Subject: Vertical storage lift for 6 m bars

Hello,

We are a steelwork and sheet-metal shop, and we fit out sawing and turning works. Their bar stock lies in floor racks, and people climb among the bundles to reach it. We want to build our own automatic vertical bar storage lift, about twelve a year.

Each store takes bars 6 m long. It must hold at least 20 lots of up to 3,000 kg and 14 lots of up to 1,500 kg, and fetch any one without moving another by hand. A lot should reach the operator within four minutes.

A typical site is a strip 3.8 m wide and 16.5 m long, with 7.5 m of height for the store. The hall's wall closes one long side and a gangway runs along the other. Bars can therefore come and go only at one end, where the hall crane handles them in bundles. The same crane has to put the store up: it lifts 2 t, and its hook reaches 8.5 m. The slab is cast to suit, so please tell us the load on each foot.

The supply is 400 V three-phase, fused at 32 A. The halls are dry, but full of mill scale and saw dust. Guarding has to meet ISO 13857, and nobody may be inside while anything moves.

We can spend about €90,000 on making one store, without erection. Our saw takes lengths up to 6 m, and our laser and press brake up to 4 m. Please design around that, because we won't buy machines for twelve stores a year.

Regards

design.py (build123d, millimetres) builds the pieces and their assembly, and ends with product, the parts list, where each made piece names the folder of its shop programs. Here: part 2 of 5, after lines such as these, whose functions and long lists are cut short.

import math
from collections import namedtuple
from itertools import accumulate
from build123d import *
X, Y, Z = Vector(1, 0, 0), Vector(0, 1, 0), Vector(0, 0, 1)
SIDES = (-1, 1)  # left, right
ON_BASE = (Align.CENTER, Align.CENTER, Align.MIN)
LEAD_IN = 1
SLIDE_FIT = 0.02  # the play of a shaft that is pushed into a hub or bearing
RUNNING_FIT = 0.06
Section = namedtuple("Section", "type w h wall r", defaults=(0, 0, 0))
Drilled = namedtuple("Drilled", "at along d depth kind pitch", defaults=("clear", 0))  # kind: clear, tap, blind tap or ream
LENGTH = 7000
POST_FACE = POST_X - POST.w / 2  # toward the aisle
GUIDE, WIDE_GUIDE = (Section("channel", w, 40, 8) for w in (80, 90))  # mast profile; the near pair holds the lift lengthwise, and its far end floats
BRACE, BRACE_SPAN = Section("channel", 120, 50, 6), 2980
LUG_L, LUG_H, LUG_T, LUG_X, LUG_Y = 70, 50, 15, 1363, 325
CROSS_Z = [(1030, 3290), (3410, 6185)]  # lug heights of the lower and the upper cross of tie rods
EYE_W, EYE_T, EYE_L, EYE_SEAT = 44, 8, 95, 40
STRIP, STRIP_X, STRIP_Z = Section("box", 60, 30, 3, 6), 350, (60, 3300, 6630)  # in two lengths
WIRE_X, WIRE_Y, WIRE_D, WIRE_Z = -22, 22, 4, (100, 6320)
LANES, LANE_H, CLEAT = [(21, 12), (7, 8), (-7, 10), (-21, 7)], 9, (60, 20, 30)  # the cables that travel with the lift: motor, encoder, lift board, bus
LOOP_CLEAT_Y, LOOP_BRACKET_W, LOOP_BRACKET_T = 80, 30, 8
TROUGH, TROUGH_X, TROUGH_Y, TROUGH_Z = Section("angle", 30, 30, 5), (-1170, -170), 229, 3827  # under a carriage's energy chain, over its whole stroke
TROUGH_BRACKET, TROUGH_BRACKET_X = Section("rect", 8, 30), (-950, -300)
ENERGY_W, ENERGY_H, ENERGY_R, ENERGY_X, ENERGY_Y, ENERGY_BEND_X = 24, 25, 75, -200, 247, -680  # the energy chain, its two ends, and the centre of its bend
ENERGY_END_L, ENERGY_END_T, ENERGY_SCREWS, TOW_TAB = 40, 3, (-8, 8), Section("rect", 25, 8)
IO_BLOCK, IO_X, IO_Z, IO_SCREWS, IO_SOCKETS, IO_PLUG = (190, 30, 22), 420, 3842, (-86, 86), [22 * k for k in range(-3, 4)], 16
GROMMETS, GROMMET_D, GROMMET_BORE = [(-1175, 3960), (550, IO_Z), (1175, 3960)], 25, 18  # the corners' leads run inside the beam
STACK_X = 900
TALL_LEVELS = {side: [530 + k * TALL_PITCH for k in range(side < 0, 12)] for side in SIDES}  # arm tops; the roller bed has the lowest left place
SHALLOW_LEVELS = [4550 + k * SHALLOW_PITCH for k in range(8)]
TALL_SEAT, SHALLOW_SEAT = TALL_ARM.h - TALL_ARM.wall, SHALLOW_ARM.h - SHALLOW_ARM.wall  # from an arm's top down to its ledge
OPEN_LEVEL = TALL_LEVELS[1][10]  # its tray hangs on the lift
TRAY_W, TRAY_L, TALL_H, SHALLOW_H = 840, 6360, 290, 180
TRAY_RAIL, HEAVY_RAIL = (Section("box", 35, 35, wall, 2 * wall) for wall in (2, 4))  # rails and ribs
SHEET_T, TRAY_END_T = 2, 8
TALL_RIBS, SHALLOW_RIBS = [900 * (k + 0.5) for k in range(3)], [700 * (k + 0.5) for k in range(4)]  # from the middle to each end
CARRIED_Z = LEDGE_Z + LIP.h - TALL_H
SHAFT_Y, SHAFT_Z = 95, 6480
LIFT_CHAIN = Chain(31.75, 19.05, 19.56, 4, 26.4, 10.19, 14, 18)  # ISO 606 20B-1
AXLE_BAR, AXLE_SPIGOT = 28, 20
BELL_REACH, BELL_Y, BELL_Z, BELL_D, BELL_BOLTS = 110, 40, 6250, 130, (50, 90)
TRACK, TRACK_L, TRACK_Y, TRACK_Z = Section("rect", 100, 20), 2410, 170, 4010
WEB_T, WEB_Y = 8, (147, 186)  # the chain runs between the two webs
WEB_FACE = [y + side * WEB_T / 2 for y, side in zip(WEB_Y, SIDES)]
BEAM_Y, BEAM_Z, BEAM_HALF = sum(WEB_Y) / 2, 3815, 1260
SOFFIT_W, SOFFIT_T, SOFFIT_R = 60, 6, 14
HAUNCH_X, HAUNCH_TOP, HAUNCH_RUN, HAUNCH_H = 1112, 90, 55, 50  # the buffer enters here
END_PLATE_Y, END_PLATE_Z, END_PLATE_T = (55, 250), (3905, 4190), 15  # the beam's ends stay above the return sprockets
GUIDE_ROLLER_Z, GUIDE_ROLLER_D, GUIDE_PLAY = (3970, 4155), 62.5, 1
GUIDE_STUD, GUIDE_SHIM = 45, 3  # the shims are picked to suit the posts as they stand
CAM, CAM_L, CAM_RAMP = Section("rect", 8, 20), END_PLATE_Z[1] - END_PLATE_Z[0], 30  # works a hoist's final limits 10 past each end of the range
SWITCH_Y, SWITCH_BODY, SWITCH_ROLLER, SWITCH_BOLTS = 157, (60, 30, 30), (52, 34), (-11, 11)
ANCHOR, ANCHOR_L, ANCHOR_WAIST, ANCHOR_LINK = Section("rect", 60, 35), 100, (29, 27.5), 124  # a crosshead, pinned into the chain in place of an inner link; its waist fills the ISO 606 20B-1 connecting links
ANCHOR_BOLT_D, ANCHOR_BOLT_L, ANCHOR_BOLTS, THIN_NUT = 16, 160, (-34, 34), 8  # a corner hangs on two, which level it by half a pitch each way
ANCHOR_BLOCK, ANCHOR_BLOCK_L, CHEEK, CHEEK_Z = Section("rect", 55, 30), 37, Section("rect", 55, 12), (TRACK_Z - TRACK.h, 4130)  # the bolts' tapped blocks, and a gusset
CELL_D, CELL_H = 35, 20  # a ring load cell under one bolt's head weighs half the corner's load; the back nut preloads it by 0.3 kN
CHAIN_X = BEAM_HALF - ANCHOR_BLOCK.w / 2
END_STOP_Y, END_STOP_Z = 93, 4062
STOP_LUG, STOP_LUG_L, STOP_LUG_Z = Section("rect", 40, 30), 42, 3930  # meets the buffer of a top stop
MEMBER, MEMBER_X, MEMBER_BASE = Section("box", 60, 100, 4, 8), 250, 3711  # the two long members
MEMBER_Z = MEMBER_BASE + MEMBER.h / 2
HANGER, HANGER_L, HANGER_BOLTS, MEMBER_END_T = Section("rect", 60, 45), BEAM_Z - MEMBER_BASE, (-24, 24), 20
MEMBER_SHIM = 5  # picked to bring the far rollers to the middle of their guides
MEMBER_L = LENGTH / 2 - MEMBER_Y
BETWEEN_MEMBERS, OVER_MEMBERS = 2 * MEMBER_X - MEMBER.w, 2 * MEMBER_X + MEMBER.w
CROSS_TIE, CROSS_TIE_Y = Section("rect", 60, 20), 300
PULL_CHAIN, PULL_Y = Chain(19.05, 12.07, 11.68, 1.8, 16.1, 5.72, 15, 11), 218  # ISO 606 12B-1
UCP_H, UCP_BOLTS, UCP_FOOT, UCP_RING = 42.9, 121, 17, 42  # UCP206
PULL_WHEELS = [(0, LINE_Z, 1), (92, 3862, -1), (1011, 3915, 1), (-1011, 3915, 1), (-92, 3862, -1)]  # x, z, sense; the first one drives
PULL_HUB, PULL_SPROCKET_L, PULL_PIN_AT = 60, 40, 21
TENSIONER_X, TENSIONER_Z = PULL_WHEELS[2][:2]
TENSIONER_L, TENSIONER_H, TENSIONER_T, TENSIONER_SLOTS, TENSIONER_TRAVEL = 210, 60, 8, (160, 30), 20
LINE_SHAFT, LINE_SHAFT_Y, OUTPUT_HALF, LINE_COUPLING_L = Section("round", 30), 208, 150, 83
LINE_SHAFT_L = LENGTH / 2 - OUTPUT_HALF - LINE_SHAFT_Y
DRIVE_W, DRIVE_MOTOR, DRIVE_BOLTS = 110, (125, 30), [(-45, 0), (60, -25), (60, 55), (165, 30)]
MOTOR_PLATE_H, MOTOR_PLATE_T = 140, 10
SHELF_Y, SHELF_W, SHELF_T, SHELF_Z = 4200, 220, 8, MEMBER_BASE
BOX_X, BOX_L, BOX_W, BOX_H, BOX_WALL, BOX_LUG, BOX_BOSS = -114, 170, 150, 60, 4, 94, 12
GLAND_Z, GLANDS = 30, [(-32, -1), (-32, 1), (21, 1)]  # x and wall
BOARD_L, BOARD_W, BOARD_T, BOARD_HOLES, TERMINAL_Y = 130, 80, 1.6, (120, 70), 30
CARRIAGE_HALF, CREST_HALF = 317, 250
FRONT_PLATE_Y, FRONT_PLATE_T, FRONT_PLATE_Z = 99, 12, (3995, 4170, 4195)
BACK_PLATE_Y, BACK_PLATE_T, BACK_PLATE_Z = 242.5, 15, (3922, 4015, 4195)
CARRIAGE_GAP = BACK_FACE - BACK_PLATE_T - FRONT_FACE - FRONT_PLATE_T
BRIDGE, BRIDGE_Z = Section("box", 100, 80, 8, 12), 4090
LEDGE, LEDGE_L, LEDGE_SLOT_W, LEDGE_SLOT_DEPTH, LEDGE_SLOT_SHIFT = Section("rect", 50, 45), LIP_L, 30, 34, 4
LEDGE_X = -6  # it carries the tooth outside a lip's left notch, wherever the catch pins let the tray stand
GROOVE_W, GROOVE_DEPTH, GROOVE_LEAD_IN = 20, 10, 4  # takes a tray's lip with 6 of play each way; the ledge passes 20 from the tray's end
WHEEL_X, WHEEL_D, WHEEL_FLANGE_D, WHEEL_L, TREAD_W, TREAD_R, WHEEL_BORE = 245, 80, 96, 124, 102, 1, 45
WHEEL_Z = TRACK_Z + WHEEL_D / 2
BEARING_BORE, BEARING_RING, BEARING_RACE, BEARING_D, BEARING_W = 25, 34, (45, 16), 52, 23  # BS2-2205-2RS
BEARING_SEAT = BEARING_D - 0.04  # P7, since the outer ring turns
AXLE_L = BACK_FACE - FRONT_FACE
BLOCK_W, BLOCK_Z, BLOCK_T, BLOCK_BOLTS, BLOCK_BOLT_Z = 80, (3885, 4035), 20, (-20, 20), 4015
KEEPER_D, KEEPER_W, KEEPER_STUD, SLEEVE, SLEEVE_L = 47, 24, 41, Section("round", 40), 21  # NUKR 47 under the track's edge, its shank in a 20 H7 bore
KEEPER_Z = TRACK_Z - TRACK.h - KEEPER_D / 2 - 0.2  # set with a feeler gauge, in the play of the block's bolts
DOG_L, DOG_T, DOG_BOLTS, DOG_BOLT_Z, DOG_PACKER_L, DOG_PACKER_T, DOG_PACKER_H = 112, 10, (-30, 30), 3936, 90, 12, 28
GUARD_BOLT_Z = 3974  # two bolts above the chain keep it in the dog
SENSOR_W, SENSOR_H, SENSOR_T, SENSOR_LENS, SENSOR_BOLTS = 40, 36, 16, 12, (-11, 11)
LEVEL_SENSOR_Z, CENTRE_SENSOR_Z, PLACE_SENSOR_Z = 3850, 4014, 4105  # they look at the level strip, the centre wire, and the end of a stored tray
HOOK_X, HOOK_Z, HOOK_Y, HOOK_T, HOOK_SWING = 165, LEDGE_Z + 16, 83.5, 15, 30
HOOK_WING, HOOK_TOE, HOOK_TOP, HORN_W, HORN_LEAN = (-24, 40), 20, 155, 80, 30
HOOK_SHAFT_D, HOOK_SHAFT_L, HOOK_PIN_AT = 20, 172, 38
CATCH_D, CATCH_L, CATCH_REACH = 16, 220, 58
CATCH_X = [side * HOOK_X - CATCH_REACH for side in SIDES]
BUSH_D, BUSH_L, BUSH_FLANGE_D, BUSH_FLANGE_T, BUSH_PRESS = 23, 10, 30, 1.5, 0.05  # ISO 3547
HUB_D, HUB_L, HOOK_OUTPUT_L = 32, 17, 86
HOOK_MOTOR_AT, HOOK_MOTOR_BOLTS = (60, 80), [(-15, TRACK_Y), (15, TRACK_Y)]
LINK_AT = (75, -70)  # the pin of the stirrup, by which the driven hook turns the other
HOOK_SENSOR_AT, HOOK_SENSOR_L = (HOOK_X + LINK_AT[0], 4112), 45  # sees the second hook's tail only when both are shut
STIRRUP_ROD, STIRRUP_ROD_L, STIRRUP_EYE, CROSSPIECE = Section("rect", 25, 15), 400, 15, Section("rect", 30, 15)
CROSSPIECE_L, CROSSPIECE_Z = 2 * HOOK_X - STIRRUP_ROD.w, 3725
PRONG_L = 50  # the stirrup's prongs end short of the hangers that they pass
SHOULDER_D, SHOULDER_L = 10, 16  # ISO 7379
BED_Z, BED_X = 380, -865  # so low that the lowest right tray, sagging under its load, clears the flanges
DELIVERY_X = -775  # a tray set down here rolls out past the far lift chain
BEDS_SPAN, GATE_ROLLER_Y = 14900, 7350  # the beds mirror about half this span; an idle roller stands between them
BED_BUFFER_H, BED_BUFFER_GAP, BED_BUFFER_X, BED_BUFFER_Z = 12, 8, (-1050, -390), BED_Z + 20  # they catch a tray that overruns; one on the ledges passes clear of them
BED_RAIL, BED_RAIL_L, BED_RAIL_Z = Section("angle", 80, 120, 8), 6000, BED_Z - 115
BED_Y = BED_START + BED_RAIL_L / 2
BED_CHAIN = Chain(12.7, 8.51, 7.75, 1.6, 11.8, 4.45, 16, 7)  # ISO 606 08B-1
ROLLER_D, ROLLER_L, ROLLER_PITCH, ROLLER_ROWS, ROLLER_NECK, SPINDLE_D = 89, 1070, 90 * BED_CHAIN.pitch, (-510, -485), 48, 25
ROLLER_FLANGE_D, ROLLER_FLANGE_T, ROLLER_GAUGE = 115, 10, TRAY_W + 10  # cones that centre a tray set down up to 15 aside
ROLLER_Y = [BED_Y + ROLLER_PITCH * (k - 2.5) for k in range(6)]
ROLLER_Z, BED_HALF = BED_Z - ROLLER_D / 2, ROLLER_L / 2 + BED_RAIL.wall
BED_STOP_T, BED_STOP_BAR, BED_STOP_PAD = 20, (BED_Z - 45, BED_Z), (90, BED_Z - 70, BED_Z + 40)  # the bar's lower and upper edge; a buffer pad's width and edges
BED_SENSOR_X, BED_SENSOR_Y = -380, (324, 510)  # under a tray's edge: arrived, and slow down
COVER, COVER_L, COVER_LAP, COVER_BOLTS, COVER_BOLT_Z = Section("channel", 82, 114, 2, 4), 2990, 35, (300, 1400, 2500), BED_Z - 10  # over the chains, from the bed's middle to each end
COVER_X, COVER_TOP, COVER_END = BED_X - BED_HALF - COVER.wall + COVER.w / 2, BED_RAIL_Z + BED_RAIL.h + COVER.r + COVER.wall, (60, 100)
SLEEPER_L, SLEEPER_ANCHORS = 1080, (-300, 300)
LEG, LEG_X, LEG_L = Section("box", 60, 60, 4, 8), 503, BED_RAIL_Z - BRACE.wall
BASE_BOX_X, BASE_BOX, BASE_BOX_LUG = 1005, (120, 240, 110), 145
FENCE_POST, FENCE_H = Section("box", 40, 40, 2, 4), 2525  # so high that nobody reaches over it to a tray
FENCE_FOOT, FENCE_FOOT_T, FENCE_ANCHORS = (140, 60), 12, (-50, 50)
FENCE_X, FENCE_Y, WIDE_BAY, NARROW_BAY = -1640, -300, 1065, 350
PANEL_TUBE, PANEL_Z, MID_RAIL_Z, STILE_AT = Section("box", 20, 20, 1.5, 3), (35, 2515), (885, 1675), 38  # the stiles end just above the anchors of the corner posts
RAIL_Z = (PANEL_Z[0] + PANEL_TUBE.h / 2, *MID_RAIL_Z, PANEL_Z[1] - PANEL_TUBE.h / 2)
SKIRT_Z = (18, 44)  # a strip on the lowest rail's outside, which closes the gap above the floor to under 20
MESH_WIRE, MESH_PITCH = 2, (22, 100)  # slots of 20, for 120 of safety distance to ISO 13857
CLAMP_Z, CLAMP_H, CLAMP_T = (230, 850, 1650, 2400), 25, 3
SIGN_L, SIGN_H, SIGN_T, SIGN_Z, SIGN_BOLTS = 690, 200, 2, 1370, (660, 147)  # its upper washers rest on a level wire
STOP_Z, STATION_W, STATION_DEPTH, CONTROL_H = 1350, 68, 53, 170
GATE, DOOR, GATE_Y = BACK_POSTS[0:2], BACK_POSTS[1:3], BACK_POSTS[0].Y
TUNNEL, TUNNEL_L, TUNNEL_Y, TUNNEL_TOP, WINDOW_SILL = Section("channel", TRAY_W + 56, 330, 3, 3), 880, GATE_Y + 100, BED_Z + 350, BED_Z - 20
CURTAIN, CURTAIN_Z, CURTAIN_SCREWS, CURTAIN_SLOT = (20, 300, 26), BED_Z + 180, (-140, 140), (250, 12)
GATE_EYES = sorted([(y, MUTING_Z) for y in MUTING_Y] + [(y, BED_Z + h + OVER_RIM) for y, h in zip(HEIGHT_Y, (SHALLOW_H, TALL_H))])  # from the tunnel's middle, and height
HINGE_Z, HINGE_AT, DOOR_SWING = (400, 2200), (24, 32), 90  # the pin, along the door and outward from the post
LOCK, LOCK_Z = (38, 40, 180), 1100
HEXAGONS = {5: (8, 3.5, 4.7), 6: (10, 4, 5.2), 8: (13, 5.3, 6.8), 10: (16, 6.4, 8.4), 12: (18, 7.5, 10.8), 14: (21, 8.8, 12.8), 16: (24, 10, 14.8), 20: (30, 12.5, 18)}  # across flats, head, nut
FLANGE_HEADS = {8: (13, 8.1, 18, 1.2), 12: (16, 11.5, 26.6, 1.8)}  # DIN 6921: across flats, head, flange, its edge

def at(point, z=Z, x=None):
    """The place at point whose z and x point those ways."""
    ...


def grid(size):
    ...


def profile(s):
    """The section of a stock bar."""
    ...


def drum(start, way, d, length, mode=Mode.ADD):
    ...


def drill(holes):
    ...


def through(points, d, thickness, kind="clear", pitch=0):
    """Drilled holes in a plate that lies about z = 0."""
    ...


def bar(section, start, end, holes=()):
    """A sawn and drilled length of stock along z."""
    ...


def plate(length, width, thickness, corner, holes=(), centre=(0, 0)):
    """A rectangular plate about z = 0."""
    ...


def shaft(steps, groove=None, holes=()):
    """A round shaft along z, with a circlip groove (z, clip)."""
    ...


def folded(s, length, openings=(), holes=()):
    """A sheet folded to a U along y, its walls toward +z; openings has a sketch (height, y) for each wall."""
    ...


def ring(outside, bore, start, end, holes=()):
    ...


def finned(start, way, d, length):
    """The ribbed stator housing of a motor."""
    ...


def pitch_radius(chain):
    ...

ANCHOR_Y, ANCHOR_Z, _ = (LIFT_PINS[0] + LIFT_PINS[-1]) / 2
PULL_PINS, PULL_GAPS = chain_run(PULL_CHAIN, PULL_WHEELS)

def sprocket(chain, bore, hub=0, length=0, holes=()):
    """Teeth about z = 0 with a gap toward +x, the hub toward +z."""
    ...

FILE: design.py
def make_warning_bell():
    """Its foot lies on x = 0."""
    with BuildPart() as part:
        drum((BELL_REACH, -30, 0), Y, BELL_D, 60)
        fillet(part.edges().sort_by(Axis.Y)[0], 30)
        with Locations((0, -12)):
            Box(6, BELL_BOLTS[1] + 27, 36, align=(Align.MIN, Align.MIN, Align.CENTER))
        Box(BELL_REACH, 24, 36, align=(Align.MIN, Align.CENTER, Align.CENTER))
        drill([Drilled((0, y, 0), X, 9, 6) for y in BELL_BOLTS])
    return part.part


def make_limit_switch():
    """Its back lies on z = 0, its roller lever points along +x."""
    with BuildPart() as part:
        Box(*SWITCH_BODY, align=ON_BASE)
        with Locations(Pos(36, 0, 27) * Rot(0, -25, 0)):
            Box(36, 6, 10)
        drum((SWITCH_ROLLER[0], -6, SWITCH_ROLLER[1]), Y, 18, 12)
        drill([Drilled((x, 0, 0), Z, 5.5, SWITCH_BODY[2]) for x in SWITCH_BOLTS])
    return part.part


def make_park_switch():
    """Its back lies on z = 0; it senses the limit cam without touching it."""
    with BuildPart() as part:
        Box(*SWITCH_BODY, align=ON_BASE)
        drum((22, 0, 0), Z, 12, SWITCH_BODY[2] + 2)
        drill([Drilled((x, 0, 0), Z, 5.5, SWITCH_BODY[2]) for x in SWITCH_BOLTS])
    return part.part


# ======== Lift
def haunch_line(z):
    """The beam's lower edge at height z, from left to right."""
    near, far = HAUNCH_X - HAUNCH_TOP / 2, HAUNCH_X + HAUNCH_TOP / 2
    right = [(near - HAUNCH_RUN, z), (near, z + HAUNCH_H), (far, z + HAUNCH_H), (far + HAUNCH_RUN, z)]
    return [(-x, h) for x, h in right[::-1]] + right


SOFFIT_LINE = haunch_line(BEAM_Z + SOFFIT_T / 2)
for k, side in ((0, -1), (-1, 1)):  # the soffit stops short of the chain
    SOFFIT_LINE[k] = (SOFFIT_LINE[k][0] - side * HAUNCH_RUN / 5, SOFFIT_LINE[k][1] + HAUNCH_H / 5)
TENSIONER_BOLT_AT = [(TENSIONER_X + TENSIONER_TRAVEL / 2 + x, TENSIONER_Z + z) for x, z in grid(TENSIONER_SLOTS)]
WEB_HOLES = through(TENSIONER_BOLT_AT, 8, WEB_T, "tap") + through([(IO_X + x, IO_Z) for x in IO_SCREWS], 4, WEB_T, "tap") + through(GROMMETS, GROMMET_D, WEB_T)
OUTER_WEB_HOLES = through([(STRIP_X - 2 * SENSOR_LENS, LEVEL_SENSOR_Z + z) for z in SENSOR_BOLTS], 4, WEB_T, "tap")
END_PLATE_HOLES = through([(END_STOP_Y, END_STOP_Z)], 8, END_PLATE_T, "tap")
ANCHOR_HOLES = (through([(0, side * LIFT_CHAIN.pitch / 2) for side in SIDES], 10.3, ANCHOR_WAIST[1])
                + [Drilled((x, ANCHOR.w / 2, 0), -Y, ANCHOR_BOLT_D + 1, ANCHOR.w) for x in ANCHOR_BOLTS])
ANCHOR_BLOCK_HOLES = [Drilled((0, ANCHOR_BLOCK.h / 2, 0), -Y, ANCHOR_BOLT_D, ANCHOR_BLOCK.h, "tap")]
PACKER, PACKER_HOLES = Section("round", CELL_D), [Drilled((0, 0, CELL_H), -Z, ANCHOR_BOLT_D + 1, CELL_H)]
CELL_Z = ANCHOR_Z + ANCHOR.w / 2
CHEEK_HOLES = [Drilled((-SENSOR_LENS, CHEEK.h / 2, PLACE_SENSOR_Z + z), -Y, 4, CHEEK.h, "tap") for z in SENSOR_BOLTS]
TROUGH_L = TROUGH_X[1] - TROUGH_X[0]
TROUGH_HOLES = [Drilled((ENERGY_Y - TROUGH_Y, 0, side * (ENERGY_X + x - sum(TROUGH_X) / 2)), Y, 5, TROUGH.wall, "tap") for side in SIDES for x in ENERGY_SCREWS]  # it serves either beam
HANGER_HOLES = [Drilled((0, -HANGER.h / 2, MEMBER_Z - BEAM_Z + dz), Y, 17.5, HANGER.h) for dz in HANGER_BOLTS]
MEMBER_END_HOLES = through([(0, dz) for dz in HANGER_BOLTS], 16, MEMBER_END_T, "tap")
CROSS_TIE_HOLES = [Drilled((0, CROSS_TIE.h / 2, side * UCP_BOLTS / 2), -Y, 14, CROSS_TIE.h, "tap") for side in SIDES]
SHELF_HOLES = through([(BOX_X, side * BOX_LUG) for side in SIDES], 6, SHELF_T, "tap")
LINE_SHAFT_HOLES = [Drilled((-LINE_SHAFT.w / 2, 0, PULL_Y + PULL_PIN_AT - LINE_SHAFT_Y), X, 8, LINE_SHAFT.w)]


def web(inner):
    top, step, tip = TRACK_Z - TRACK.h, END_PLATE_Z[0], SOFFIT_LINE[-1][0]
    with BuildPart() as part:
        with BuildSketch():
            Polygon((-BEAM_HALF, top), (-BEAM_HALF, step), (-tip, step), *SOFFIT_LINE, (tip, step), (BEAM_HALF, step), (BEAM_HALF, top), align=None)
            if inner:
                with Locations(*[(x, z) for x, z, _ in PULL_WHEELS[1:] if x != TENSIONER_X]):
                    Circle(AXLE_SPIGOT / 2, mode=Mode.SUBTRACT)
                with Locations((TENSIONER_X + TENSIONER_TRAVEL / 2, TENSIONER_Z)):
                    SlotCenterToCenter(TENSIONER_TRAVEL, AXLE_SPIGOT + 0.5, mode=Mode.SUBTRACT)
        extrude(amount=WEB_T / 2, both=True)
        add(Rot(-90, 0, 0) * make_soffit(), mode=Mode.SUBTRACT)
        drill(WEB_HOLES if inner else OUTER_WEB_HOLES)
    return part.part


def make_outer_web():
    return web(False)


def make_inner_web():
    return web(True)


def make_soffit():
    with BuildPart() as part:
        with BuildSketch(Plane.XZ):
            with BuildLine():
                middle = FilletPolyline(*SOFFIT_LINE, radius=SOFFIT_R + SOFFIT_T / 2, mode=Mode.PRIVATE)
                a, b = (Wire(middle.edges()).offset_2d(SOFFIT_T / 2, side=side, closed=False) for side in (Side.LEFT, Side.RIGHT))
                add([a, b])
                for p in (a @ 0, a @ 1):
                    Line(p, min(b @ 0, b @ 1, key=lambda q: (q - p).length))
            make_face()
        extrude(amount=SOFFIT_W / 2, both=True)
    return part.part


def make_track():
    return bar(TRACK, -TRACK_L / 2, TRACK_L / 2)


def make_beam_end_plate():
    """The guide rollers sit in open slots, so that they come out with the lift in its guides."""
    (y0, y1), (z0, z1) = END_PLATE_Y, END_PLATE_Z
    with BuildPart() as part:
        with BuildSketch():
            with Locations((y0, z0)):
                RectangleRounded(y1 - y0, z1 - z0, 10, align=Align.MIN)
            for edge, z in zip(END_PLATE_Z, GUIDE_ROLLER_Z):
                SlotCenterPoint((SHAFT_Y, edge), (SHAFT_Y, z), 20.5, mode=Mode.SUBTRACT)
        extrude(amount=END_PLATE_T / 2, both=True)
        drill(END_PLATE_HOLES)
    return part.part


def make_loop_bracket():
    """Cranked from the outer web past the soffit, and out under the carriage."""
    root, tip, top, w = WEB_FACE[0], LOOP_CLEAT_Y - CLEAT[2] / 2, BEAM_Z + HAUNCH_H + SOFFIT_T, LOOP_BRACKET_W
    knee = BEAM_Y - SOFFIT_W / 2 - 2.5
    with BuildPart() as part:
        with BuildSketch():
            Polygon((tip, BEAM_Z), (knee, BEAM_Z), (knee, top), (root, top), (root, top + w), (knee - w, top + w), (knee - w, BEAM_Z + w), (tip, BEAM_Z + w), align=None)
        extrude(amount=LOOP_BRACKET_T / 2, both=True)
    return part.part


def make_limit_cam():
    with BuildPart() as part:
        with BuildSketch(Plane.ZX):
            Trapezoid(CAM_L, CAM.w, CAM_RAMP)
        extrude(amount=CAM.h / 2, both=True)
    return part.part


def make_chain_anchor():
    """The chain runs along y; its two connecting links straddle the waist."""
    width, thickness = ANCHOR_WAIST
    with BuildPart() as part:
        Box(ANCHOR_L, ANCHOR.w, ANCHOR.h)
        with Locations(*[(0, 0, side * ANCHOR.h / 2) for side in SIDES]):
            Box(width, ANCHOR.w, ANCHOR.h - thickness, mode=Mode.SUBTRACT)
        drill(ANCHOR_HOLES)
    return part.part


def make_anchor_packer():
    return bar(PACKER, 0, CELL_H, PACKER_HOLES)


def make_anchor_block():
    return bar(ANCHOR_BLOCK, -ANCHOR_BLOCK_L / 2, ANCHOR_BLOCK_L / 2, ANCHOR_BLOCK_HOLES)


def make_anchor_cheek():
    return bar(CHEEK, *CHEEK_Z, CHEEK_HOLES)


def make_stop_lug():
    return bar(STOP_LUG, 0, STOP_LUG_L)


def make_guide_roller():
    """A radial roller with an axial one in its face; its stud points to -z."""
    reach = POST_FACE - GUIDE.wall - GUIDE_PLAY - BEAM_HALF - END_PLATE_T - GUIDE_SHIM
    with BuildPart() as part:
        drum((0, 0, 6), Z, GUIDE_ROLLER_D, 24)
        chamfer(part.edges().filter_by(GeomType.CIRCLE), 2)
        drum((0, 0, 0), Z, 40, 6)
        drum((0, 0, 0), -Z, 20, GUIDE_STUD)
        drum((-8, 0, reach - 12), X, 24, 16)
    return part.part


def make_buffer(d, height, thread, stud):
    with BuildPart() as part:
        Cylinder(d / 2, height, align=ON_BASE)
        fillet(part.edges().sort_by(Axis.Z)[-1], d / 10)
        drum((0, 0, 0), -Z, thread, stud)
    return part.part


def make_hanger():
    return bar(HANGER, -HANGER_L, 0, HANGER_HOLES)


def make_long_member():
    return bar(MEMBER, 0, MEMBER_L)


def make_member_end():
    return plate(MEMBER.w, MEMBER.h, MEMBER_END_T, MEMBER.r, MEMBER_END_HOLES)


def make_member_shim():
    return plate(MEMBER.w, MEMBER.h, MEMBER_SHIM, MEMBER.r, through([(0, dz) for dz in HANGER_BOLTS], 17.5, MEMBER_SHIM))


def make_cross_tie():
    return bar(CROSS_TIE, -OVER_MEMBERS / 2, OVER_MEMBERS / 2, CROSS_TIE_HOLES)


def make_motor_plate():
    return plate(BETWEEN_MEMBERS, MOTOR_PLATE_H, MOTOR_PLATE_T, 0, through(DRIVE_BOLTS, 13, MOTOR_PLATE_T) + through([(0, 0)], 40, MOTOR_PLATE_T), (0, DRIVE_MOTOR[1] / 2))


def make_box_shelf():
    return plate(OVER_MEMBERS, SHELF_W, SHELF_T, 8, SHELF_HOLES)


def make_cable_trough():
    return bar(TROUGH, -TROUGH_L / 2, TROUGH_L / 2, TROUGH_HOLES)


def make_trough_bracket():
    return bar(TROUGH_BRACKET, WEB_FACE[1], TROUGH_Y)


def make_energy_chain_end():
    """Its foot lies on z = 0; the chain leaves toward -x, and a clamp grips the lead at the other end."""
    with BuildPart() as part:
        Box(ENERGY_END_L, ENERGY_W, ENERGY_H, align=ON_BASE)
        with Locations((-5, 0, ENERGY_END_T)):
            Box(ENERGY_END_L, ENERGY_W - 2 * ENERGY_END_T, ENERGY_H, align=ON_BASE, mode=Mode.SUBTRACT)
        drill([Drilled((0, 0, ENERGY_H / 2), X, 8, ENERGY_END_L), *[Drilled((x, 0, 0), Z, 5.5, ENERGY_END_T) for x in ENERGY_SCREWS]])
    return part.part


def make_input_block():
    """Its back lies on z = 0; each socket is drawn with its keyed M12 plug."""
    with BuildPart() as part:
        Box(*IO_BLOCK, align=ON_BASE)
        fillet(part.edges().filter_by(Axis.Z), 6)
        for x in IO_SOCKETS:
            drum((x, 0, IO_BLOCK[2]), Z, 14, IO_PLUG)
        drill([Drilled((x, 0, 0), Z, 4.5, IO_BLOCK[2]) for x in IO_SCREWS])
    return part.part


def make_grommet():
    with BuildPart() as part:
        Cylinder(GROMMET_D / 2 + 2, WEB_T + 4)
        add(ring(2 * GROMMET_D, GROMMET_D, -WEB_T / 2, WEB_T / 2), mode=Mode.SUBTRACT)
        Hole(GROMMET_BORE / 2)
    return part.part


def make_line_shaft():
    return shaft([(LINE_SHAFT.w, LINE_SHAFT_L)], holes=LINE_SHAFT_HOLES)


def make_pillow_block():
    """About its shaft along z; the foot is toward -y."""
    with BuildPart() as part:
        Cylinder(40, 30)
        with Locations((0, UCP_FOOT / 2 - UCP_H)):
            Box(165, UCP_FOOT, 46)
        Hole(UCP_RING / 2 + 0.05)
        drill([Drilled((side * UCP_BOLTS / 2, -UCP_H, 0), Y, 17, UCP_FOOT) for side in SIDES])
    return part.part


def make_pillow_block_ring():
    return ring(UCP_RING, LINE_SHAFT.w + SLIDE_FIT, -15, 25, [Drilled((0, 0, 20), Y, 6, UCP_RING)])


def make_extractor_gearmotor():
    """A parallel-shaft gearbox about its output along y, with motor, brake and encoder toward +y."""
    x, z = DRIVE_MOTOR
    with BuildPart() as part:
        with BuildSketch(Plane.XZ):
            with Locations((x / 2 + 10, z)):
                RectangleRounded(x + 150, 170, 45)
        extrude(amount=DRIVE_W / 2, both=True)
        finned((x, DRIVE_W / 2, z), Y, 170, 220)
        drum((x, DRIVE_W / 2 + 220, z), Y, 166, 110)  # brake and fan cowl
        drum((x, DRIVE_W / 2 + 330, z), Y, 58, 50)  # encoder
        with Locations((x - 100, 200, z + 50)):
            Box(90, 100, 60)  # terminal box
        drum((0, -DRIVE_W, 0), Y, 45.2, 2 * DRIVE_W, Mode.SUBTRACT)
        drill([Drilled((u, -DRIVE_W / 2, v), Y, 12, 25) for u, v in DRIVE_BOLTS])
    return part.part


def make_extractor_output():
    return shaft([(LINE_SHAFT.w, OUTPUT_HALF - DRIVE_W / 2 + 1), (45, DRIVE_W - 2), (LINE_SHAFT.w, OUTPUT_HALF - DRIVE_W / 2 + 1)])


def make_lift_box():
    with BuildPart() as part:
        with BuildSketch():
            RectangleRounded(BOX_L, BOX_W, 8)
        extrude(amount=BOX_H)
        offset(amount=-BOX_WALL, openings=part.faces().sort_by(Axis.Z)[-1])
        Box(24, 2 * BOX_LUG + 20, BOX_WALL, align=ON_BASE)
        for x, y in grid(BOARD_HOLES):
            drum((x, y, 0), Z, 7, BOX_BOSS)
        drill([Drilled((x, y, BOX_BOSS), -Z, 3, 8) for x, y in grid(BOARD_HOLES)])
        drill([Drilled((0, side * BOX_LUG, 0), Z, 6.6, BOX_WALL) for side in SIDES])
        drill([Drilled((x, side * BOX_W / 2, GLAND_Z), Y * -side, 20, BOX_WALL) for x, side in GLANDS])
    return part.part


def make_lift_box_lid():
    with BuildPart() as part:  # its captive screws and gasket are left out
        with BuildSketch():
            RectangleRounded(BOX_L, BOX_W, 8)
        extrude(amount=15)
        offset(amount=-BOX_WALL, openings=part.faces().sort_by(Axis.Z)[0])
    return part.part


def make_gland():
    with BuildPart() as part:
        with BuildSketch():
            RegularPolygon(12, 6, major_radius=False)
        extrude(amount=20)
        drum((0, 0, -8), Z, 20, 34)
        Hole(5.2)
    return part.part


def make_lift_board():
    with BuildPart() as part:
        Box(BOARD_L, BOARD_W, BOARD_T, align=ON_BASE)
        with GridLocations(*BOARD_HOLES, 2, 2):
            Hole(3.2 / 2)
    return part.part


# ======== Carriage and hooks
def carriage_bores(thickness):
    return (through([(side * WHEEL_X, WHEEL_Z) for side in SIDES], BEARING_BORE, thickness, "ream")
            + through([(side * HOOK_X, HOOK_Z) for side in SIDES], BUSH_D, thickness, "ream"))


BLOCK_BOLT_X = [side * HOOK_X + dx for side in SIDES for dx in BLOCK_BOLTS]
FRONT_PLATE_HOLES = (carriage_bores(FRONT_PLATE_T) + through([(x, BLOCK_BOLT_Z) for x in BLOCK_BOLT_X], 12, FRONT_PLATE_T, "tap")
                     + through([(WIRE_X + 2 * SENSOR_LENS, CENTRE_SENSOR_Z + z) for z in SENSOR_BOLTS], 4, FRONT_PLATE_T, "tap") + through([HOOK_SENSOR_AT], 12, FRONT_PLATE_T, "tap", 1))
BACK_PLATE_HALF = WHEEL_X + 32
BACK_PLATE_HOLES = [Drilled((side * BACK_PLATE_HALF, WHEEL_Z, 0), X * -side, 8, 22, "tap") for side in SIDES] + carriage_bores(BACK_PLATE_T)
BRIDGE_HOLES = [Drilled((BRIDGE.w / 2, x, y - TRACK_Y), -X, 6, BRIDGE.wall, "tap") for x, y in HOOK_MOTOR_BOLTS]
TOW_TAB_HOLES = [Drilled((0, -TOW_TAB.h / 2, x), Y, 5, TOW_TAB.h, "tap") for x in ENERGY_SCREWS]
SLEEVE_HOLES = [Drilled((0, 0, SLEEVE_L), -Z, 20, SLEEVE_L, "ream")]
BLOCK_HOLES = through([(x, BLOCK_BOLT_Z) for x in BLOCK_BOLTS], 13, BLOCK_T) + through([(0, KEEPER_Z)], 20, BLOCK_T, "tap", 1.5)
DOG_HOLES = through([(x, DOG_BOLT_Z) for x in DOG_BOLTS], 8, DOG_T, "tap")
DOG_PACKER_HOLES = through([(x, 0) for x in DOG_BOLTS], 9, DOG_PACKER_T)
BACK_PLATE_HOLES += through([(x, DOG_BOLT_Z) for x in DOG_BOLTS], 9, BACK_PLATE_T) + through([(x, GUARD_BOLT_Z) for x in DOG_BOLTS], 8, BACK_PLATE_T, "tap")
HOOK_HOLES = through([(0, 0)], HOOK_SHAFT_D, HOOK_T, "ream") + through([(-CATCH_REACH, 0)], CATCH_D + 0.25, HOOK_T) + through([LINK_AT], 8, HOOK_T, "tap")
HOOK_SHAFT = [(HOOK_SHAFT_D - RUNNING_FIT, HOOK_SHAFT_L)]
HOOK_SHAFT_HOLES = [Drilled((-HOOK_SHAFT_D / 2, 0, HOOK_PIN_AT), X, 6, HOOK_SHAFT_D)]
WHEEL_AXLE = [(BEARING_BORE - SLIDE_FIT, AXLE_L)]
STIRRUP_HOLES = [Drilled((0, -STIRRUP_ROD.h / 2, 0), Y, SHOULDER_D, STIRRUP_ROD.h, "ream")]
LEDGE_SLOTS = [x + LEDGE_SLOT_SHIFT - LEDGE_X for x in CATCH_X]


def catch_slots():
    """The arcs in which the catch pins pass a carriage plate."""
    with BuildSketch() as slots:
        for side in SIDES:
            with BuildLine(mode=Mode.PRIVATE):
                swing = CenterArc((side * HOOK_X, HOOK_Z), CATCH_REACH, 180, HOOK_SWING)
            SlotArc(swing, CATCH_D + 2)
    return slots.sketch


def make_front_plate():
    low, shoulder, top = FRONT_PLATE_Z
    with BuildPart() as part:
        with BuildSketch():
            with Locations((0, low)):
                RectangleRounded(2 * CARRIAGE_HALF, shoulder - low, 6, align=(Align.CENTER, Align.MIN))
                RectangleRounded(2 * CREST_HALF, top - low, 6, align=(Align.CENTER, Align.MIN))
            add(catch_slots(), mode=Mode.SUBTRACT)
        extrude(amount=FRONT_PLATE_T / 2, both=True)
        drill(FRONT_PLATE_HOLES)
    return part.part


def make_back_plate():
    tail, low, top = BACK_PLATE_Z
    with BuildPart() as part:
        with BuildSketch():
            with Locations((0, top)):
                RectangleRounded(2 * BACK_PLATE_HALF, top - low, 6, align=(Align.CENTER, Align.MAX))
                RectangleRounded(DOG_L, top - tail, 6, align=(Align.CENTER, Align.MAX))
            add(catch_slots(), mode=Mode.SUBTRACT)
        extrude(amount=BACK_PLATE_T / 2, both=True)
        drill(BACK_PLATE_HOLES)
    return part.part


def make_bridge():
    return bar(BRIDGE, -CARRIAGE_GAP / 2, CARRIAGE_GAP / 2, BRIDGE_HOLES)


def make_tow_tab():
    return bar(TOW_TAB, -ENERGY_END_L / 2, ENERGY_END_L / 2, TOW_TAB_HOLES)


def make_ledge():
    """Along x, its top at z = 0; the open catch pins lie in its slots."""
    with BuildPart() as part:
        Box(LEDGE_L, LEDGE.w, LEDGE.h, align=(Align.CENTER, Align.CENTER, Align.MAX))
        Box(LEDGE_L, GROOVE_W, 2 * GROOVE_DEPTH, mode=Mode.SUBTRACT)
        chamfer(part.edges().filter_by(Axis.X).group_by(Axis.Z)[-1].sort_by(Axis.Y)[1:3], GROOVE_LEAD_IN)
        with Locations(*[(x, 0) for x in LEDGE_SLOTS]):
            Box(LEDGE_SLOT_W, LEDGE.w, 2 * LEDGE_SLOT_DEPTH, mode=Mode.SUBTRACT)
    return part.part


def make_wheel():
    with BuildPart() as part:
        Cylinder(WHEEL_FLANGE_D / 2, WHEEL_L)
        for side in SIDES:
            drum((0, 0, side * WHEEL_L / 2), Z * -side, BEARING_SEAT, BEARING_W, Mode.SUBTRACT)
        chamfer([e for e in part.edges() if abs(e.center().Z) > WHEEL_L / 2 - 0.1], LEAD_IN)
        add(ring(WHEEL_FLANGE_D + 2, WHEEL_D, -TREAD_W / 2, TREAD_W / 2), mode=Mode.SUBTRACT)
        fillet([e for e in part.edges().filter_by(GeomType.CIRCLE) if math.isclose(e.radius, WHEEL_D / 2)], TREAD_R)
        Hole(WHEEL_BORE / 2)
    return part.part


def make_wheel_bearing():
    """The outer ring with its seals."""
    with BuildPart() as part:
        Cylinder(BEARING_D / 2, BEARING_W)
        Cylinder(BEARING_RACE[0] / 2 + 0.05, BEARING_RACE[1] + 0.1, mode=Mode.SUBTRACT)
        Hole(BEARING_RING / 2 + 0.05)
    return part.part


def make_wheel_bearing_ring():
    """The inner ring with its rollers."""
    with BuildPart() as part:
        Cylinder(BEARING_RING / 2, BEARING_W)
        Cylinder(BEARING_RACE[0] / 2, BEARING_RACE[1])
        Hole(BEARING_BORE / 2)
    return part.part


def make_wheel_axle():
    return shaft(WHEEL_AXLE)


def make_roller_block():
    return plate(BLOCK_W, BLOCK_Z[1] - BLOCK_Z[0], BLOCK_T, 6, BLOCK_HOLES, (0, sum(BLOCK_Z) / 2))


def make_roller_sleeve():
    return bar(SLEEVE, 0, SLEEVE_L, SLEEVE_HOLES)


def make_keeper_roller():
    with BuildPart() as part:
        drum((0, 0, 1), Z, KEEPER_D, KEEPER_W - 1)
        chamfer(part.edges().filter_by(GeomType.CIRCLE), 1)
        drum((0, 0, 0), Z, 30, 1)
        drum((0, 0, 0), -Z, 20 - SLIDE_FIT, SLEEVE_L)
        drum((0, 0, -SLEEVE_L), -Z, 20, KEEPER_STUD - SLEEVE_L)
    return part.part


def make_chain_dog():
    """A comb that reaches up into the chain's upper run."""
    run = PULL_WHEELS[2][1] + pitch_radius(PULL_CHAIN)
    low, tip = BACK_PLATE_Z[0], round(run + PULL_CHAIN.roller / 2)
    rollers = [p for p in PULL_PINS if abs(p.Y - run) < 1 and abs(p.X) < DOG_L / 2]
    left, right = min(p.X for p in rollers), max(p.X for p in rollers)
    with BuildPart() as part:
        with BuildSketch():
            with Locations((left, low)):
                Rectangle(right - left, tip - low, align=Align.MIN)
            for pin in rollers:
                SlotCenterPoint((pin.X, tip), (pin.X, run), PULL_CHAIN.roller + 0.2, mode=Mode.SUBTRACT)
        extrude(amount=DOG_T / 2, both=True)
        drill(DOG_HOLES)
    return part.part


def make_dog_packer():
    return plate(DOG_PACKER_L, DOG_PACKER_H, DOG_PACKER_T, 4, DOG_PACKER_HOLES)


def make_hook():
    """About its pivot: a wing with the catch pin at one end and a tail for the stirrup at the other, and a leaning horn."""
    (low, high), (link_x, link_z), eye = HOOK_WING, LINK_AT, STIRRUP_EYE
    lean, toe = (HOOK_TOP - high) * math.tan(math.radians(HORN_LEAN)), -CATCH_REACH - HOOK_TOE
    with BuildPart() as part:
        with BuildSketch() as outline:
            Polygon((toe, high), (toe, low), (link_x - eye, low), (link_x - eye, link_z - eye), (link_x + eye, link_z - eye), (link_x + eye, high),
                    (HORN_W / 2, high), (HORN_W / 2 - lean, HOOK_TOP), (-HORN_W / 2 - lean, HOOK_TOP), (-HORN_W / 2, high), align=None)
            fillet(outline.vertices(), 8)
        extrude(amount=HOOK_T / 2, both=True)
        drill(HOOK_HOLES)
    return part.part


def make_hook_shaft():
    return shaft(HOOK_SHAFT, holes=HOOK_SHAFT_HOLES)


def make_catch_pin():
    return shaft([(CATCH_D, CATCH_L)])

def make_hook_bush():
    with BuildPart() as part:
        drum((0, 0, 0), Z, BUSH_D + BUSH_PRESS, BUSH_L)
        drum((0, 0, 0), -Z, BUSH_FLANGE_D, BUSH_FLANGE_T)
        Hole(HOOK_SHAFT_D / 2)
    return part.part


def make_pinned_hub(length):
    """A sleeve on a hook's shaft, about its cross pin."""
    return ring(HUB_D, HOOK_SHAFT_D, -HUB_L / 2, length - HUB_L / 2, [Drilled((-HUB_D / 2, 0, 0), X, 6, HUB_D)])


def make_hook_gearmotor():
    """A flat spur gearbox about its output along y; its foot stands on the bridge."""
    x, z = HOOK_MOTOR_AT
    foot = BRIDGE_Z + BRIDGE.w / 2 - HOOK_Z
    with BuildPart() as part:
        with BuildSketch(Plane.XZ):
            SlotCenterPoint((x / 2, z / 2), (x, z), 60)
            with Locations((x, z)):
                Circle(43)
            with Locations((20, foot)):
                Rectangle(HOOK_X + 10, 6, align=Align.MIN)
            Circle(HUB_D / 2 + 0.1, mode=Mode.SUBTRACT)
        extrude(amount=18, both=True)
        drum((x, -63, z), Y, 66, 126)  # motor, brake and encoder
        drill([Drilled((HOOK_X + u, 0, foot), Z, 6.6, 6) for u, _ in HOOK_MOTOR_BOLTS])
    return part.part


def make_stirrup_rod():
    return bar(STIRRUP_ROD, STIRRUP_EYE - STIRRUP_ROD_L, STIRRUP_EYE, STIRRUP_HOLES)


def make_crosspiece():
    return bar(CROSSPIECE, -CROSSPIECE_L / 2, CROSSPIECE_L / 2)


def make_stirrup_prong():
    return bar(STIRRUP_ROD, 0, PRONG_L)


def make_hook_sensor():
    """Its face lies on z = 0; the lock nut bears on the back of the front plate."""
    with BuildPart() as part:
        with BuildSketch(Plane.XY.offset(FRONT_PLATE_T)):
            RegularPolygon(17 / 2, 6, major_radius=False)
        extrude(amount=4)
        drum((0, 0, 0), Z, 12, HOOK_SENSOR_L)
    return part.part


def make_shoulder_screw():
    with BuildPart() as part:
        drum((0, 0, 0), -Z, 8, 13)
        drum((0, 0, 0), Z, SHOULDER_D - 0.04, SHOULDER_L)
        drum((0, 0, SHOULDER_L), Z, 16, 7)
        with BuildSketch(Plane.XY.offset(SHOULDER_L + 7)):
            RegularPolygon(2.5, 6, major_radius=False)
        extrude(amount=-4, mode=Mode.SUBTRACT)
    return part.part


def make_sensor():
    with BuildPart() as part:
        Box(SENSOR_W, SENSOR_H, SENSOR_T, align=ON_BASE)
        drum((SENSOR_LENS, 0, SENSOR_T), Z, 14, 6)
        drill([Drilled((-SENSOR_LENS, y, 0), Z, 4.5, SENSOR_T) for y in SENSOR_BOLTS])
    return part.part


# ======== Roller bed
GATE_RAIL_HOLES = [Drilled((0, ROLLER_Z - BED_RAIL_Z, 0), X, 13, BED_RAIL.wall)]
BED_RAIL_HOLES = [Drilled((0, ROLLER_Z - BED_RAIL_Z, y - BED_Y), X, 13, BED_RAIL.wall) for y in ROLLER_Y]  # alike at both ends, so that it serves either side
BED_RAIL_HOLES += [Drilled((0, COVER_BOLT_Z - BED_RAIL_Z, end * y), X, 6, BED_RAIL.wall, "tap") for end in SIDES for y in COVER_BOLTS]
BED_RAIL_HOLES += [Drilled((BED_X + BED_HALF - BED_SENSOR_X + SENSOR_LENS, 0, end * (y + dy - BED_Y)), Y, 4, BED_RAIL.wall, "tap") for end in SIDES for y in BED_SENSOR_Y for dy in SENSOR_BOLTS]
BED_STOP_HOLES = through([(x, BED_BUFFER_Z) for x in BED_BUFFER_X], 8, BED_STOP_T, "tap")
SLEEPER_HOLES = [Drilled((0, 0, x), Y, 11, BRACE.wall) for x in SLEEPER_ANCHORS]


def make_bed_rail():
    return bar(BED_RAIL, -BED_RAIL_L / 2, BED_RAIL_L / 2, BED_RAIL_HOLES)


def make_gate_rail():
    return bar(BED_RAIL, -BRACE.w / 2, BRACE.w / 2, GATE_RAIL_HOLES)


def make_bed_stop():
    """A bar across the ends of both rails, with a pad for each buffer."""
    (low, high), (pad, pad_low, pad_high), upward = BED_STOP_BAR, BED_STOP_PAD, (Align.CENTER, Align.MIN)
    with BuildPart() as part:
        with BuildSketch():
            with Locations((BED_X, low)):
                Rectangle(2 * BED_HALF, high - low, align=upward)
            with Locations(*[(BED_X + side * (BED_HALF - BED_RAIL.w / 2), BED_RAIL_Z) for side in SIDES]):
                Rectangle(BED_RAIL.w, high - BED_RAIL_Z, align=upward)
            with Locations(*[(x, pad_low) for x in BED_BUFFER_X]):
                RectangleRounded(pad, pad_high - pad_low, 10, align=upward)
        extrude(amount=BED_STOP_T / 2, both=True)
        drill(BED_STOP_HOLES)
    return part.part


def cover_openings(end):
    """The inner wall is notched for the rollers' necks; the outer one is cut back to a lap for the bolts."""
    with BuildSketch() as inner:
        for y in [y - BED_Y - COVER_L / 2 for y in ROLLER_Y if y > BED_Y]:
            SlotCenterPoint((COVER.h, y), (COVER_TOP - ROLLER_Z, y), ROLLER_NECK + 8)
    with BuildSketch() as outer:
        with Locations((COVER_LAP, 0)):
            Rectangle(COVER.h, 2 * COVER_L, align=(Align.MIN, Align.CENTER))
        with Locations(*[(COVER_TOP - COVER_BOLT_Z, y - COVER_L / 2) for y in COVER_BOLTS]):
            Circle(7 / 2)
    return [inner.sketch, outer.sketch][::end]


def make_near_chain_cover():
    return folded(COVER, COVER_L, cover_openings(-1))


def make_far_chain_cover():
    return folded(COVER, COVER_L, cover_openings(1))


def make_cover_end():
    return plate(*COVER_END, COVER.wall, 0)


def make_sleeper():
    return bar(BRACE, -SLEEPER_L / 2, SLEEPER_L / 2, SLEEPER_HOLES)


def make_bed_leg():
    return bar(LEG, 0, LEG_L)


def make_bed_roller(rows=ROLLER_ROWS):
    """A tube on two ball bearings, with two coned flanges that guide a tray, and rows of teeth at its left end."""
    end, neck = ROLLER_L / 2 - 8, ROLLER_ROWS[1] + 28
    with BuildPart() as part:
        drum((0, 0, neck), Z, ROLLER_D, end - neck)
        drum((0, 0, -end), Z, ROLLER_NECK, neck + end)
        with Locations(*[at((0, 0, DELIVERY_X - BED_X + side * ROLLER_GAUGE / 2), Z * side) for side in SIDES]):
            Cone(ROLLER_D / 2, ROLLER_FLANGE_D / 2, ROLLER_FLANGE_T, align=ON_BASE)
        for z in rows:
            add(Pos(0, 0, z) * sprocket(BED_CHAIN, SPINDLE_D))
        drum((0, 0, neck + 20), Z, ROLLER_D - 8, end - neck - 40, Mode.SUBTRACT)
        Hole(SPINDLE_D / 2 + 0.05)
    return part.part


def make_roller_spindle():
    return bar(Section("round", SPINDLE_D), -ROLLER_L / 2, ROLLER_L / 2, [Drilled((0, 0, side * ROLLER_L / 2), Z * -side, 12, 20) for side in SIDES])


def make_base_box():
    with BuildPart() as part:
        Box(*BASE_BOX, align=ON_BASE)
        fillet(part.edges().filter_by(Axis.Y).group_by(Axis.Z)[-1], 35)
        Box(40, 2 * BASE_BOX_LUG + 24, 6, align=ON_BASE)
        for plane, size in ((Plane((-BASE_BOX[0] / 2, 0, 30), Y, -X), (228, 26)), *[(Plane((-3, end * BASE_BOX[1] / 2, 65), X, Y * end), (72, 78)) for end in SIDES]):  # cable entry frames
            extrude(plane * profile(Section("box", *size, 4, 6)), amount=6)
        drill([Drilled((0, side * BASE_BOX_LUG, 0), Z, 9, 6) for side in SIDES])
    return part.part


def make_earth_lug():
    with BuildPart() as part:
        Cylinder(8, 2, align=ON_BASE)
        Box(8, 12, 2, align=(Align.CENTER, Align.MAX, Align.MIN))
        drum((0, -10, 4), -Y, 7, 12)
        Hole(8.4 / 2)
    return part.part


# ======== Fence
def rail_length(bay):
    return bay - 2 * STILE_AT - PANEL_TUBE.w


def make_fence_post():
    return bar(FENCE_POST, FENCE_FOOT_T, FENCE_H)


def make_fence_foot():
    return plate(*FENCE_FOOT, FENCE_FOOT_T, 8, through([(x, 0) for x in FENCE_ANCHORS], 11, FENCE_FOOT_T))


def make_panel_stile():
    return bar(PANEL_TUBE, *PANEL_Z)


def make_wide_rail():
    return bar(PANEL_TUBE, -rail_length(WIDE_BAY) / 2, rail_length(WIDE_BAY) / 2)


def make_narrow_rail():
    return bar(PANEL_TUBE, -rail_length(NARROW_BAY) / 2, rail_length(NARROW_BAY) / 2)


def make_wide_skirt():
    return plate(rail_length(WIDE_BAY), SKIRT_Z[1] - SKIRT_Z[0], SHEET_T, 0)


def make_narrow_skirt():
    return plate(rail_length(NARROW_BAY), SKIRT_Z[1] - SKIRT_Z[0], SHEET_T, 0)


def make_mesh(bay):
    """Welded mesh on z = 0, its upright wires along y."""
    width, height = rail_length(bay), RAIL_Z[-1] - RAIL_Z[0]
    with BuildPart() as upright:
        Box(MESH_WIRE, height, MESH_WIRE, align=ON_BASE)  # square wires
    with BuildPart() as level:
        Box(width, MESH_WIRE, MESH_WIRE, align=(Align.CENTER, Align.CENTER, Align.MAX))
    wires = [upright.part.solid().moved(place) for place in GridLocations(MESH_PITCH[0], 0, int(width / MESH_PITCH[0]) // 2 * 2, 1)]
    wires += [level.part.solid().moved(place) for place in GridLocations(0, MESH_PITCH[1], 1, int(height / MESH_PITCH[1]))]
    return Part(Compound(wires).wrapped)


def post_band():
    """The band of a clamp round a fence post."""
    return profile(Section("box", FENCE_POST.w + 2 * CLAMP_T, FENCE_POST.h + 2 * CLAMP_T, CLAMP_T, FENCE_POST.r + CLAMP_T))


def make_panel_clamp(angles):
    """A band with a pair of jaws toward each panel."""
    with BuildPart() as part:
        with BuildSketch():
            add(post_band())  # its slit and pinch screw are left out
            with Locations(*[Rot(0, 0, a) * Pos(FENCE_POST.w / 2, side * (PANEL_TUBE.h + CLAMP_T) / 2) for a in angles for side in SIDES]):
                Rectangle(STILE_AT + (PANEL_TUBE.w - FENCE_POST.w) / 2, CLAMP_T, align=(Align.MIN, Align.CENTER))
        extrude(amount=CLAMP_H / 2, both=True)
    return part.part


def make_post_plug():
    inside = FENCE_POST.w - 2 * FENCE_POST.wall
    with BuildPart() as part:
        with BuildSketch():
            RectangleRounded(FENCE_POST.w, FENCE_POST.h, FENCE_POST.r)
        extrude(amount=4)
        extrude(profile(Section("box", inside, inside, 1.5, FENCE_POST.r - FENCE_POST.wall)), amount=-14)
    return part.part


def make_sign():
    return plate(SIGN_L, SIGN_H, SIGN_T, 5, through(grid(SIGN_BOLTS), 6.6, SIGN_T))


STATION_FACE = FENCE_POST.h / 2 + CLAMP_T + STATION_DEPTH


def make_station(height, buttons=0):
    """A box on a fence post, facing +y."""
    with BuildPart() as part:
        with Locations((0, STATION_FACE)):
            Box(STATION_W, STATION_DEPTH, height, align=(Align.CENTER, Align.MAX, Align.CENTER))
        fillet(part.edges().filter_by(Axis.Y), 6)
        extrude(post_band(), amount=CLAMP_H / 2, both=True)
        for k in range(buttons):
            drum((0, STATION_FACE, 38 * (k - (buttons - 1) / 2)), Y, 28, 12)
    return part.part


def make_stop_button():
    with BuildPart() as part:
        drum((0, STATION_FACE + 20, 0), Y, 40, 19)
        fillet(part.edges().sort_by(Axis.Y)[-1], 8)
        drum((0, STATION_FACE, 0), Y, 28, 20)
    return part.part


# ======== Gate and door
TUNNEL_HOLES = [Drilled((side * TUNNEL.w / 2, 0, TUNNEL_TOP - CURTAIN_Z + z), X * -side, 4, TUNNEL.wall, "tap") for side in SIDES for z in CURTAIN_SCREWS]
TUNNEL_HOLES += [Drilled((TUNNEL.w / 2, dy - y, TUNNEL_TOP - z + 2 * SENSOR_LENS), -X, 4, TUNNEL.wall, "tap") for y, z in GATE_EYES for dy in SENSOR_BOLTS]


def make_gate_sheet():
    """It fills the gate's panel in place of mesh, and carries the tunnel in its window."""
    with BuildPart() as part:
        with BuildSketch():
            with Locations(((GATE[0].X + GATE[1].X) / 2, sum(PANEL_Z) / 2)):
                RectangleRounded(WIDE_BAY - 2 * STILE_AT - PANEL_TUBE.w, RAIL_Z[-1] - RAIL_Z[0], 3)
            with Locations((DELIVERY_X, WINDOW_SILL)):
                Rectangle(TUNNEL.w, TUNNEL_TOP - WINDOW_SILL, align=(Align.CENTER, Align.MIN), mode=Mode.SUBTRACT)
        extrude(amount=SHEET_T / 2, both=True)
    return part.part


def tunnel_openings():
    """Each wall has a slot for the light curtain, and the right one a hole for each sensor's lens."""
    with BuildSketch() as left:
        with Locations((TUNNEL_TOP - CURTAIN_Z, 0)):
            SlotOverall(*CURTAIN_SLOT)
    with BuildSketch() as right:
        add(left.sketch)
        with Locations(*[(TUNNEL_TOP - z, -y) for y, z in GATE_EYES]):
            Circle(8)
    return left.sketch, right.sketch


def make_gate_tunnel():
    return folded(TUNNEL, TUNNEL_L, tunnel_openings(), TUNNEL_HOLES)


def make_light_curtain():
    """Its window lies on z = 0."""
    with BuildPart() as part:
        Box(*CURTAIN, align=ON_BASE)
        fillet(part.edges().filter_by(Axis.Y), 2)
        drill([Drilled((0, y, 0), Z, 4.5, CURTAIN[2]) for y in CURTAIN_SCREWS])
    return part.part


def stile_clip():
    """Jaws round a panel's stile, open toward +x."""
    return Rot(0, 0, -90) * Pos(0, -PANEL_TUBE.w / 2 - CLAMP_T) * profile(Section("channel", PANEL_TUBE.h + 2 * CLAMP_T, PANEL_TUBE.w + CLAMP_T, CLAMP_T))


def make_hinge_post_leaf():
    """About its pin, the door toward +x; the open door's stile meets its arm."""
    along, out = HINGE_AT
    with BuildPart() as part:
        with BuildSketch():
            add(Pos(-along, out) * post_band())
            with Locations((-along, -20)):
                Rectangle(along + 10, out - 1, align=Align.MIN)
                Rectangle(along + out - PANEL_TUBE.h / 2, 12, align=Align.MIN)
        extrude(amount=-CLAMP_H)
        drum((0, 0, 0), Z, 10, CLAMP_H + 1)
        drum((0, 0, CLAMP_H + 0.2), Z, 16, 3)
    return part.part


def make_hinge_door_leaf():
    along, out = HINGE_AT
    with BuildPart() as part:
        with BuildSketch():
            add(Pos(STILE_AT - along, out) * stile_clip())
            Circle(10)
            Rectangle(10, out - PANEL_TUBE.h / 2, align=Align.MIN)
        extrude(amount=CLAMP_H)
        Hole(5 + RUNNING_FIT)
    return part.part


def make_door_lock():
    """On a fence post, the door toward +x; the door shuts against its face."""
    with BuildPart() as part:
        with Locations((STILE_AT + CLAMP_T, -PANEL_TUBE.h / 2 - CLAMP_T)):
            Box(*LOCK, align=(Align.CENTER, Align.MAX, Align.CENTER))
        extrude(post_band(), amount=CLAMP_H / 2, both=True)
    return part.part


def make_door_handle():
    """The lock's coded counterplate, with a knob outside."""
    with BuildPart() as part:
        extrude(stile_clip(), amount=30, both=True)
        drum((0, PANEL_TUBE.h / 2, 0), Y, 14, 35)
        drum((0, PANEL_TUBE.h / 2 + 35, 0), Y, 28, 15)
    return part.part


# ======== Fasteners
def make_bolt(d, length):
    with BuildPart() as part:
        with BuildSketch():
            RegularPolygon(HEXAGONS[d][0] / 2, 6, major_radius=False)
        extrude(amount=HEXAGONS[d][1])
        drum((0, 0, 0), -Z, d, length)
    return part.part


def make_flange_bolt(d, length):
    flats, head, flange, edge = FLANGE_HEADS[d]
    with BuildPart() as part:
        with BuildSketch():
            RegularPolygon(flats / 2, 6, major_radius=False)
        extrude(amount=head)
        drum((0, 0, 0), Z, flange, edge)
        drum((0, 0, 0), -Z, d, length)
    return part.part


def make_cap_screw(d, head, length):
    with BuildPart() as part:
        drum((0, 0, 0), Z, head, d)
        drum((0, 0, 0), -Z, d, length)
        with BuildSketch(Plane.XY.offset(d)):
            RegularPolygon(0.4 * d, 6, major_radius=False)
        extrude(amount=-d / 2, mode=Mode.SUBTRACT)
    return part.part


def make_set_screw(d, length):
    with BuildPart() as part:
        drum((0, 0, 0), -Z, d, length)
        with BuildSketch():
            RegularPolygon(d / 4, 6, major_radius=False)
        extrude(amount=-d / 2, mode=Mode.SUBTRACT)
    return part.part


def make_nut(d, collar=0, height=0):
    with BuildPart() as part:
        with BuildSketch():
            RegularPolygon(HEXAGONS[d][0] / 2, 6, major_radius=False)
        extrude(amount=height or HEXAGONS[d][2])
        if collar:
            drum((0, 0, HEXAGONS[d][2]), Z, 1.4 * d, collar)
        Hole(d / 2)
    return part.part


def make_floor_anchor(d, grip):
    """Stud, washer and nut."""
    with BuildPart() as part:
        with BuildSketch():
            RegularPolygon(HEXAGONS[d][0] / 2, 6, major_radius=False)
        extrude(amount=HEXAGONS[d][2] + 3)
        drum((0, 0, 0), Z, 2 * d, 3)
        drum((0, 0, -grip), Z, d, grip + 2 * d)  # the length in the slab is left out
    return part.part


# ======== Places of the copies; where both ends have a piece, the near end's copies come first, and the left before the right
def front(x, y, z):
    """A plate in the end frame's plane."""
    return at((x, y, z), -Y, X)


def edgewise(x, y, z):
    """A plate in the long side's plane."""
    return at((x, y, z), X, Y)


def outward(side, x, y, z):
    return at((side * x, y, z), X * side, Y * side)


def inward(side, x, y, z):
    return at((side * x, y, z), X * -side, Y * -side)


def ends(places, even="y", span=LENGTH):
    """The places at the near end and their mirror images at the far end, for a piece that is symmetric along its own axis named by even."""
    far = []
    for plane in map(Plane, places):
        o, x, z = plane.origin, plane.x_dir * (-1 if even == "x" else 1), plane.z_dir * (-1 if even == "z" else 1)
        far.append(at((o.X, span - o.Y, o.Z), (z.X, -z.Y, z.Z), (x.X, -x.Y, x.Z)))
    return [*places, *far]


def beds(places, even="y"):
    return ends(places, even, BEDS_SPAN)


def on_anchor_bolts(z, bolts=ANCHOR_BOLTS):
    return ends([Pos(side * CHAIN_X, ANCHOR_Y + y, z) for side in SIDES for y in bolts])


def sensor_screws(sensors):
    return [place * Pos(-SENSOR_LENS, y, SENSOR_T) for place in sensors for y in SENSOR_BOLTS]


def tie_rod(side, low, high, from_far, reverse):
    """The pin that a tie rod starts from, the pin at its turnbuckle's end, its way, and the side of the lug that it lies on."""
    face = side * (1 if from_far else -1)
    x = side * LUG_X + face * (LUG_T + EYE_T) / 2
    top, bottom = (Vector(x, y, z) for y, z in zip((LUG_Y, LENGTH - LUG_Y)[::-1 if from_far else 1], (high, low)))
    a, b = (bottom, top) if reverse else (top, bottom)
    return a, b, (b - a).normalized(), X * face


TIE_RODS = [tie_rod(side, *heights, from_far, from_far and k == 0) for k, heights in enumerate(CROSS_Z) for side in SIDES for from_far in (False, True)]
TALL_TRAYS = [Pos(0, LENGTH / 2, CARRIED_Z) if (side, z) == (1, OPEN_LEVEL) else Pos(side * STACK_X, LENGTH / 2, z - TALL_SEAT) for side in SIDES for z in TALL_LEVELS[side]]
SHALLOW_TRAYS = [Pos(side * STACK_X, LENGTH / 2, z - SHALLOW_SEAT) for side in SIDES for z in SHALLOW_LEVELS]
TRAY_KINDS = [("Tall", TALL_TRAYS, TALL_H, TALL_RIBS), ("Shallow", SHALLOW_TRAYS, SHALLOW_H, SHALLOW_RIBS)]
RAIL_LINES = {"Tray": [tray * Pos(0, 0, z) for tray in TALL_TRAYS for z in (0, TALL_H - TRAY_RAIL.h)] + SHALLOW_TRAYS,
              "Heavy": [tray * Pos(0, 0, SHALLOW_H - TRAY_RAIL.h) for tray in SHALLOW_TRAYS]}
BEARER_Y = {"Tall": TALL_RIBS, "Shallow": SHALLOW_RIBS[1::2]}
GUSSET_Y = {kind: ribs[1] for kind, _, _, ribs in TRAY_KINDS}
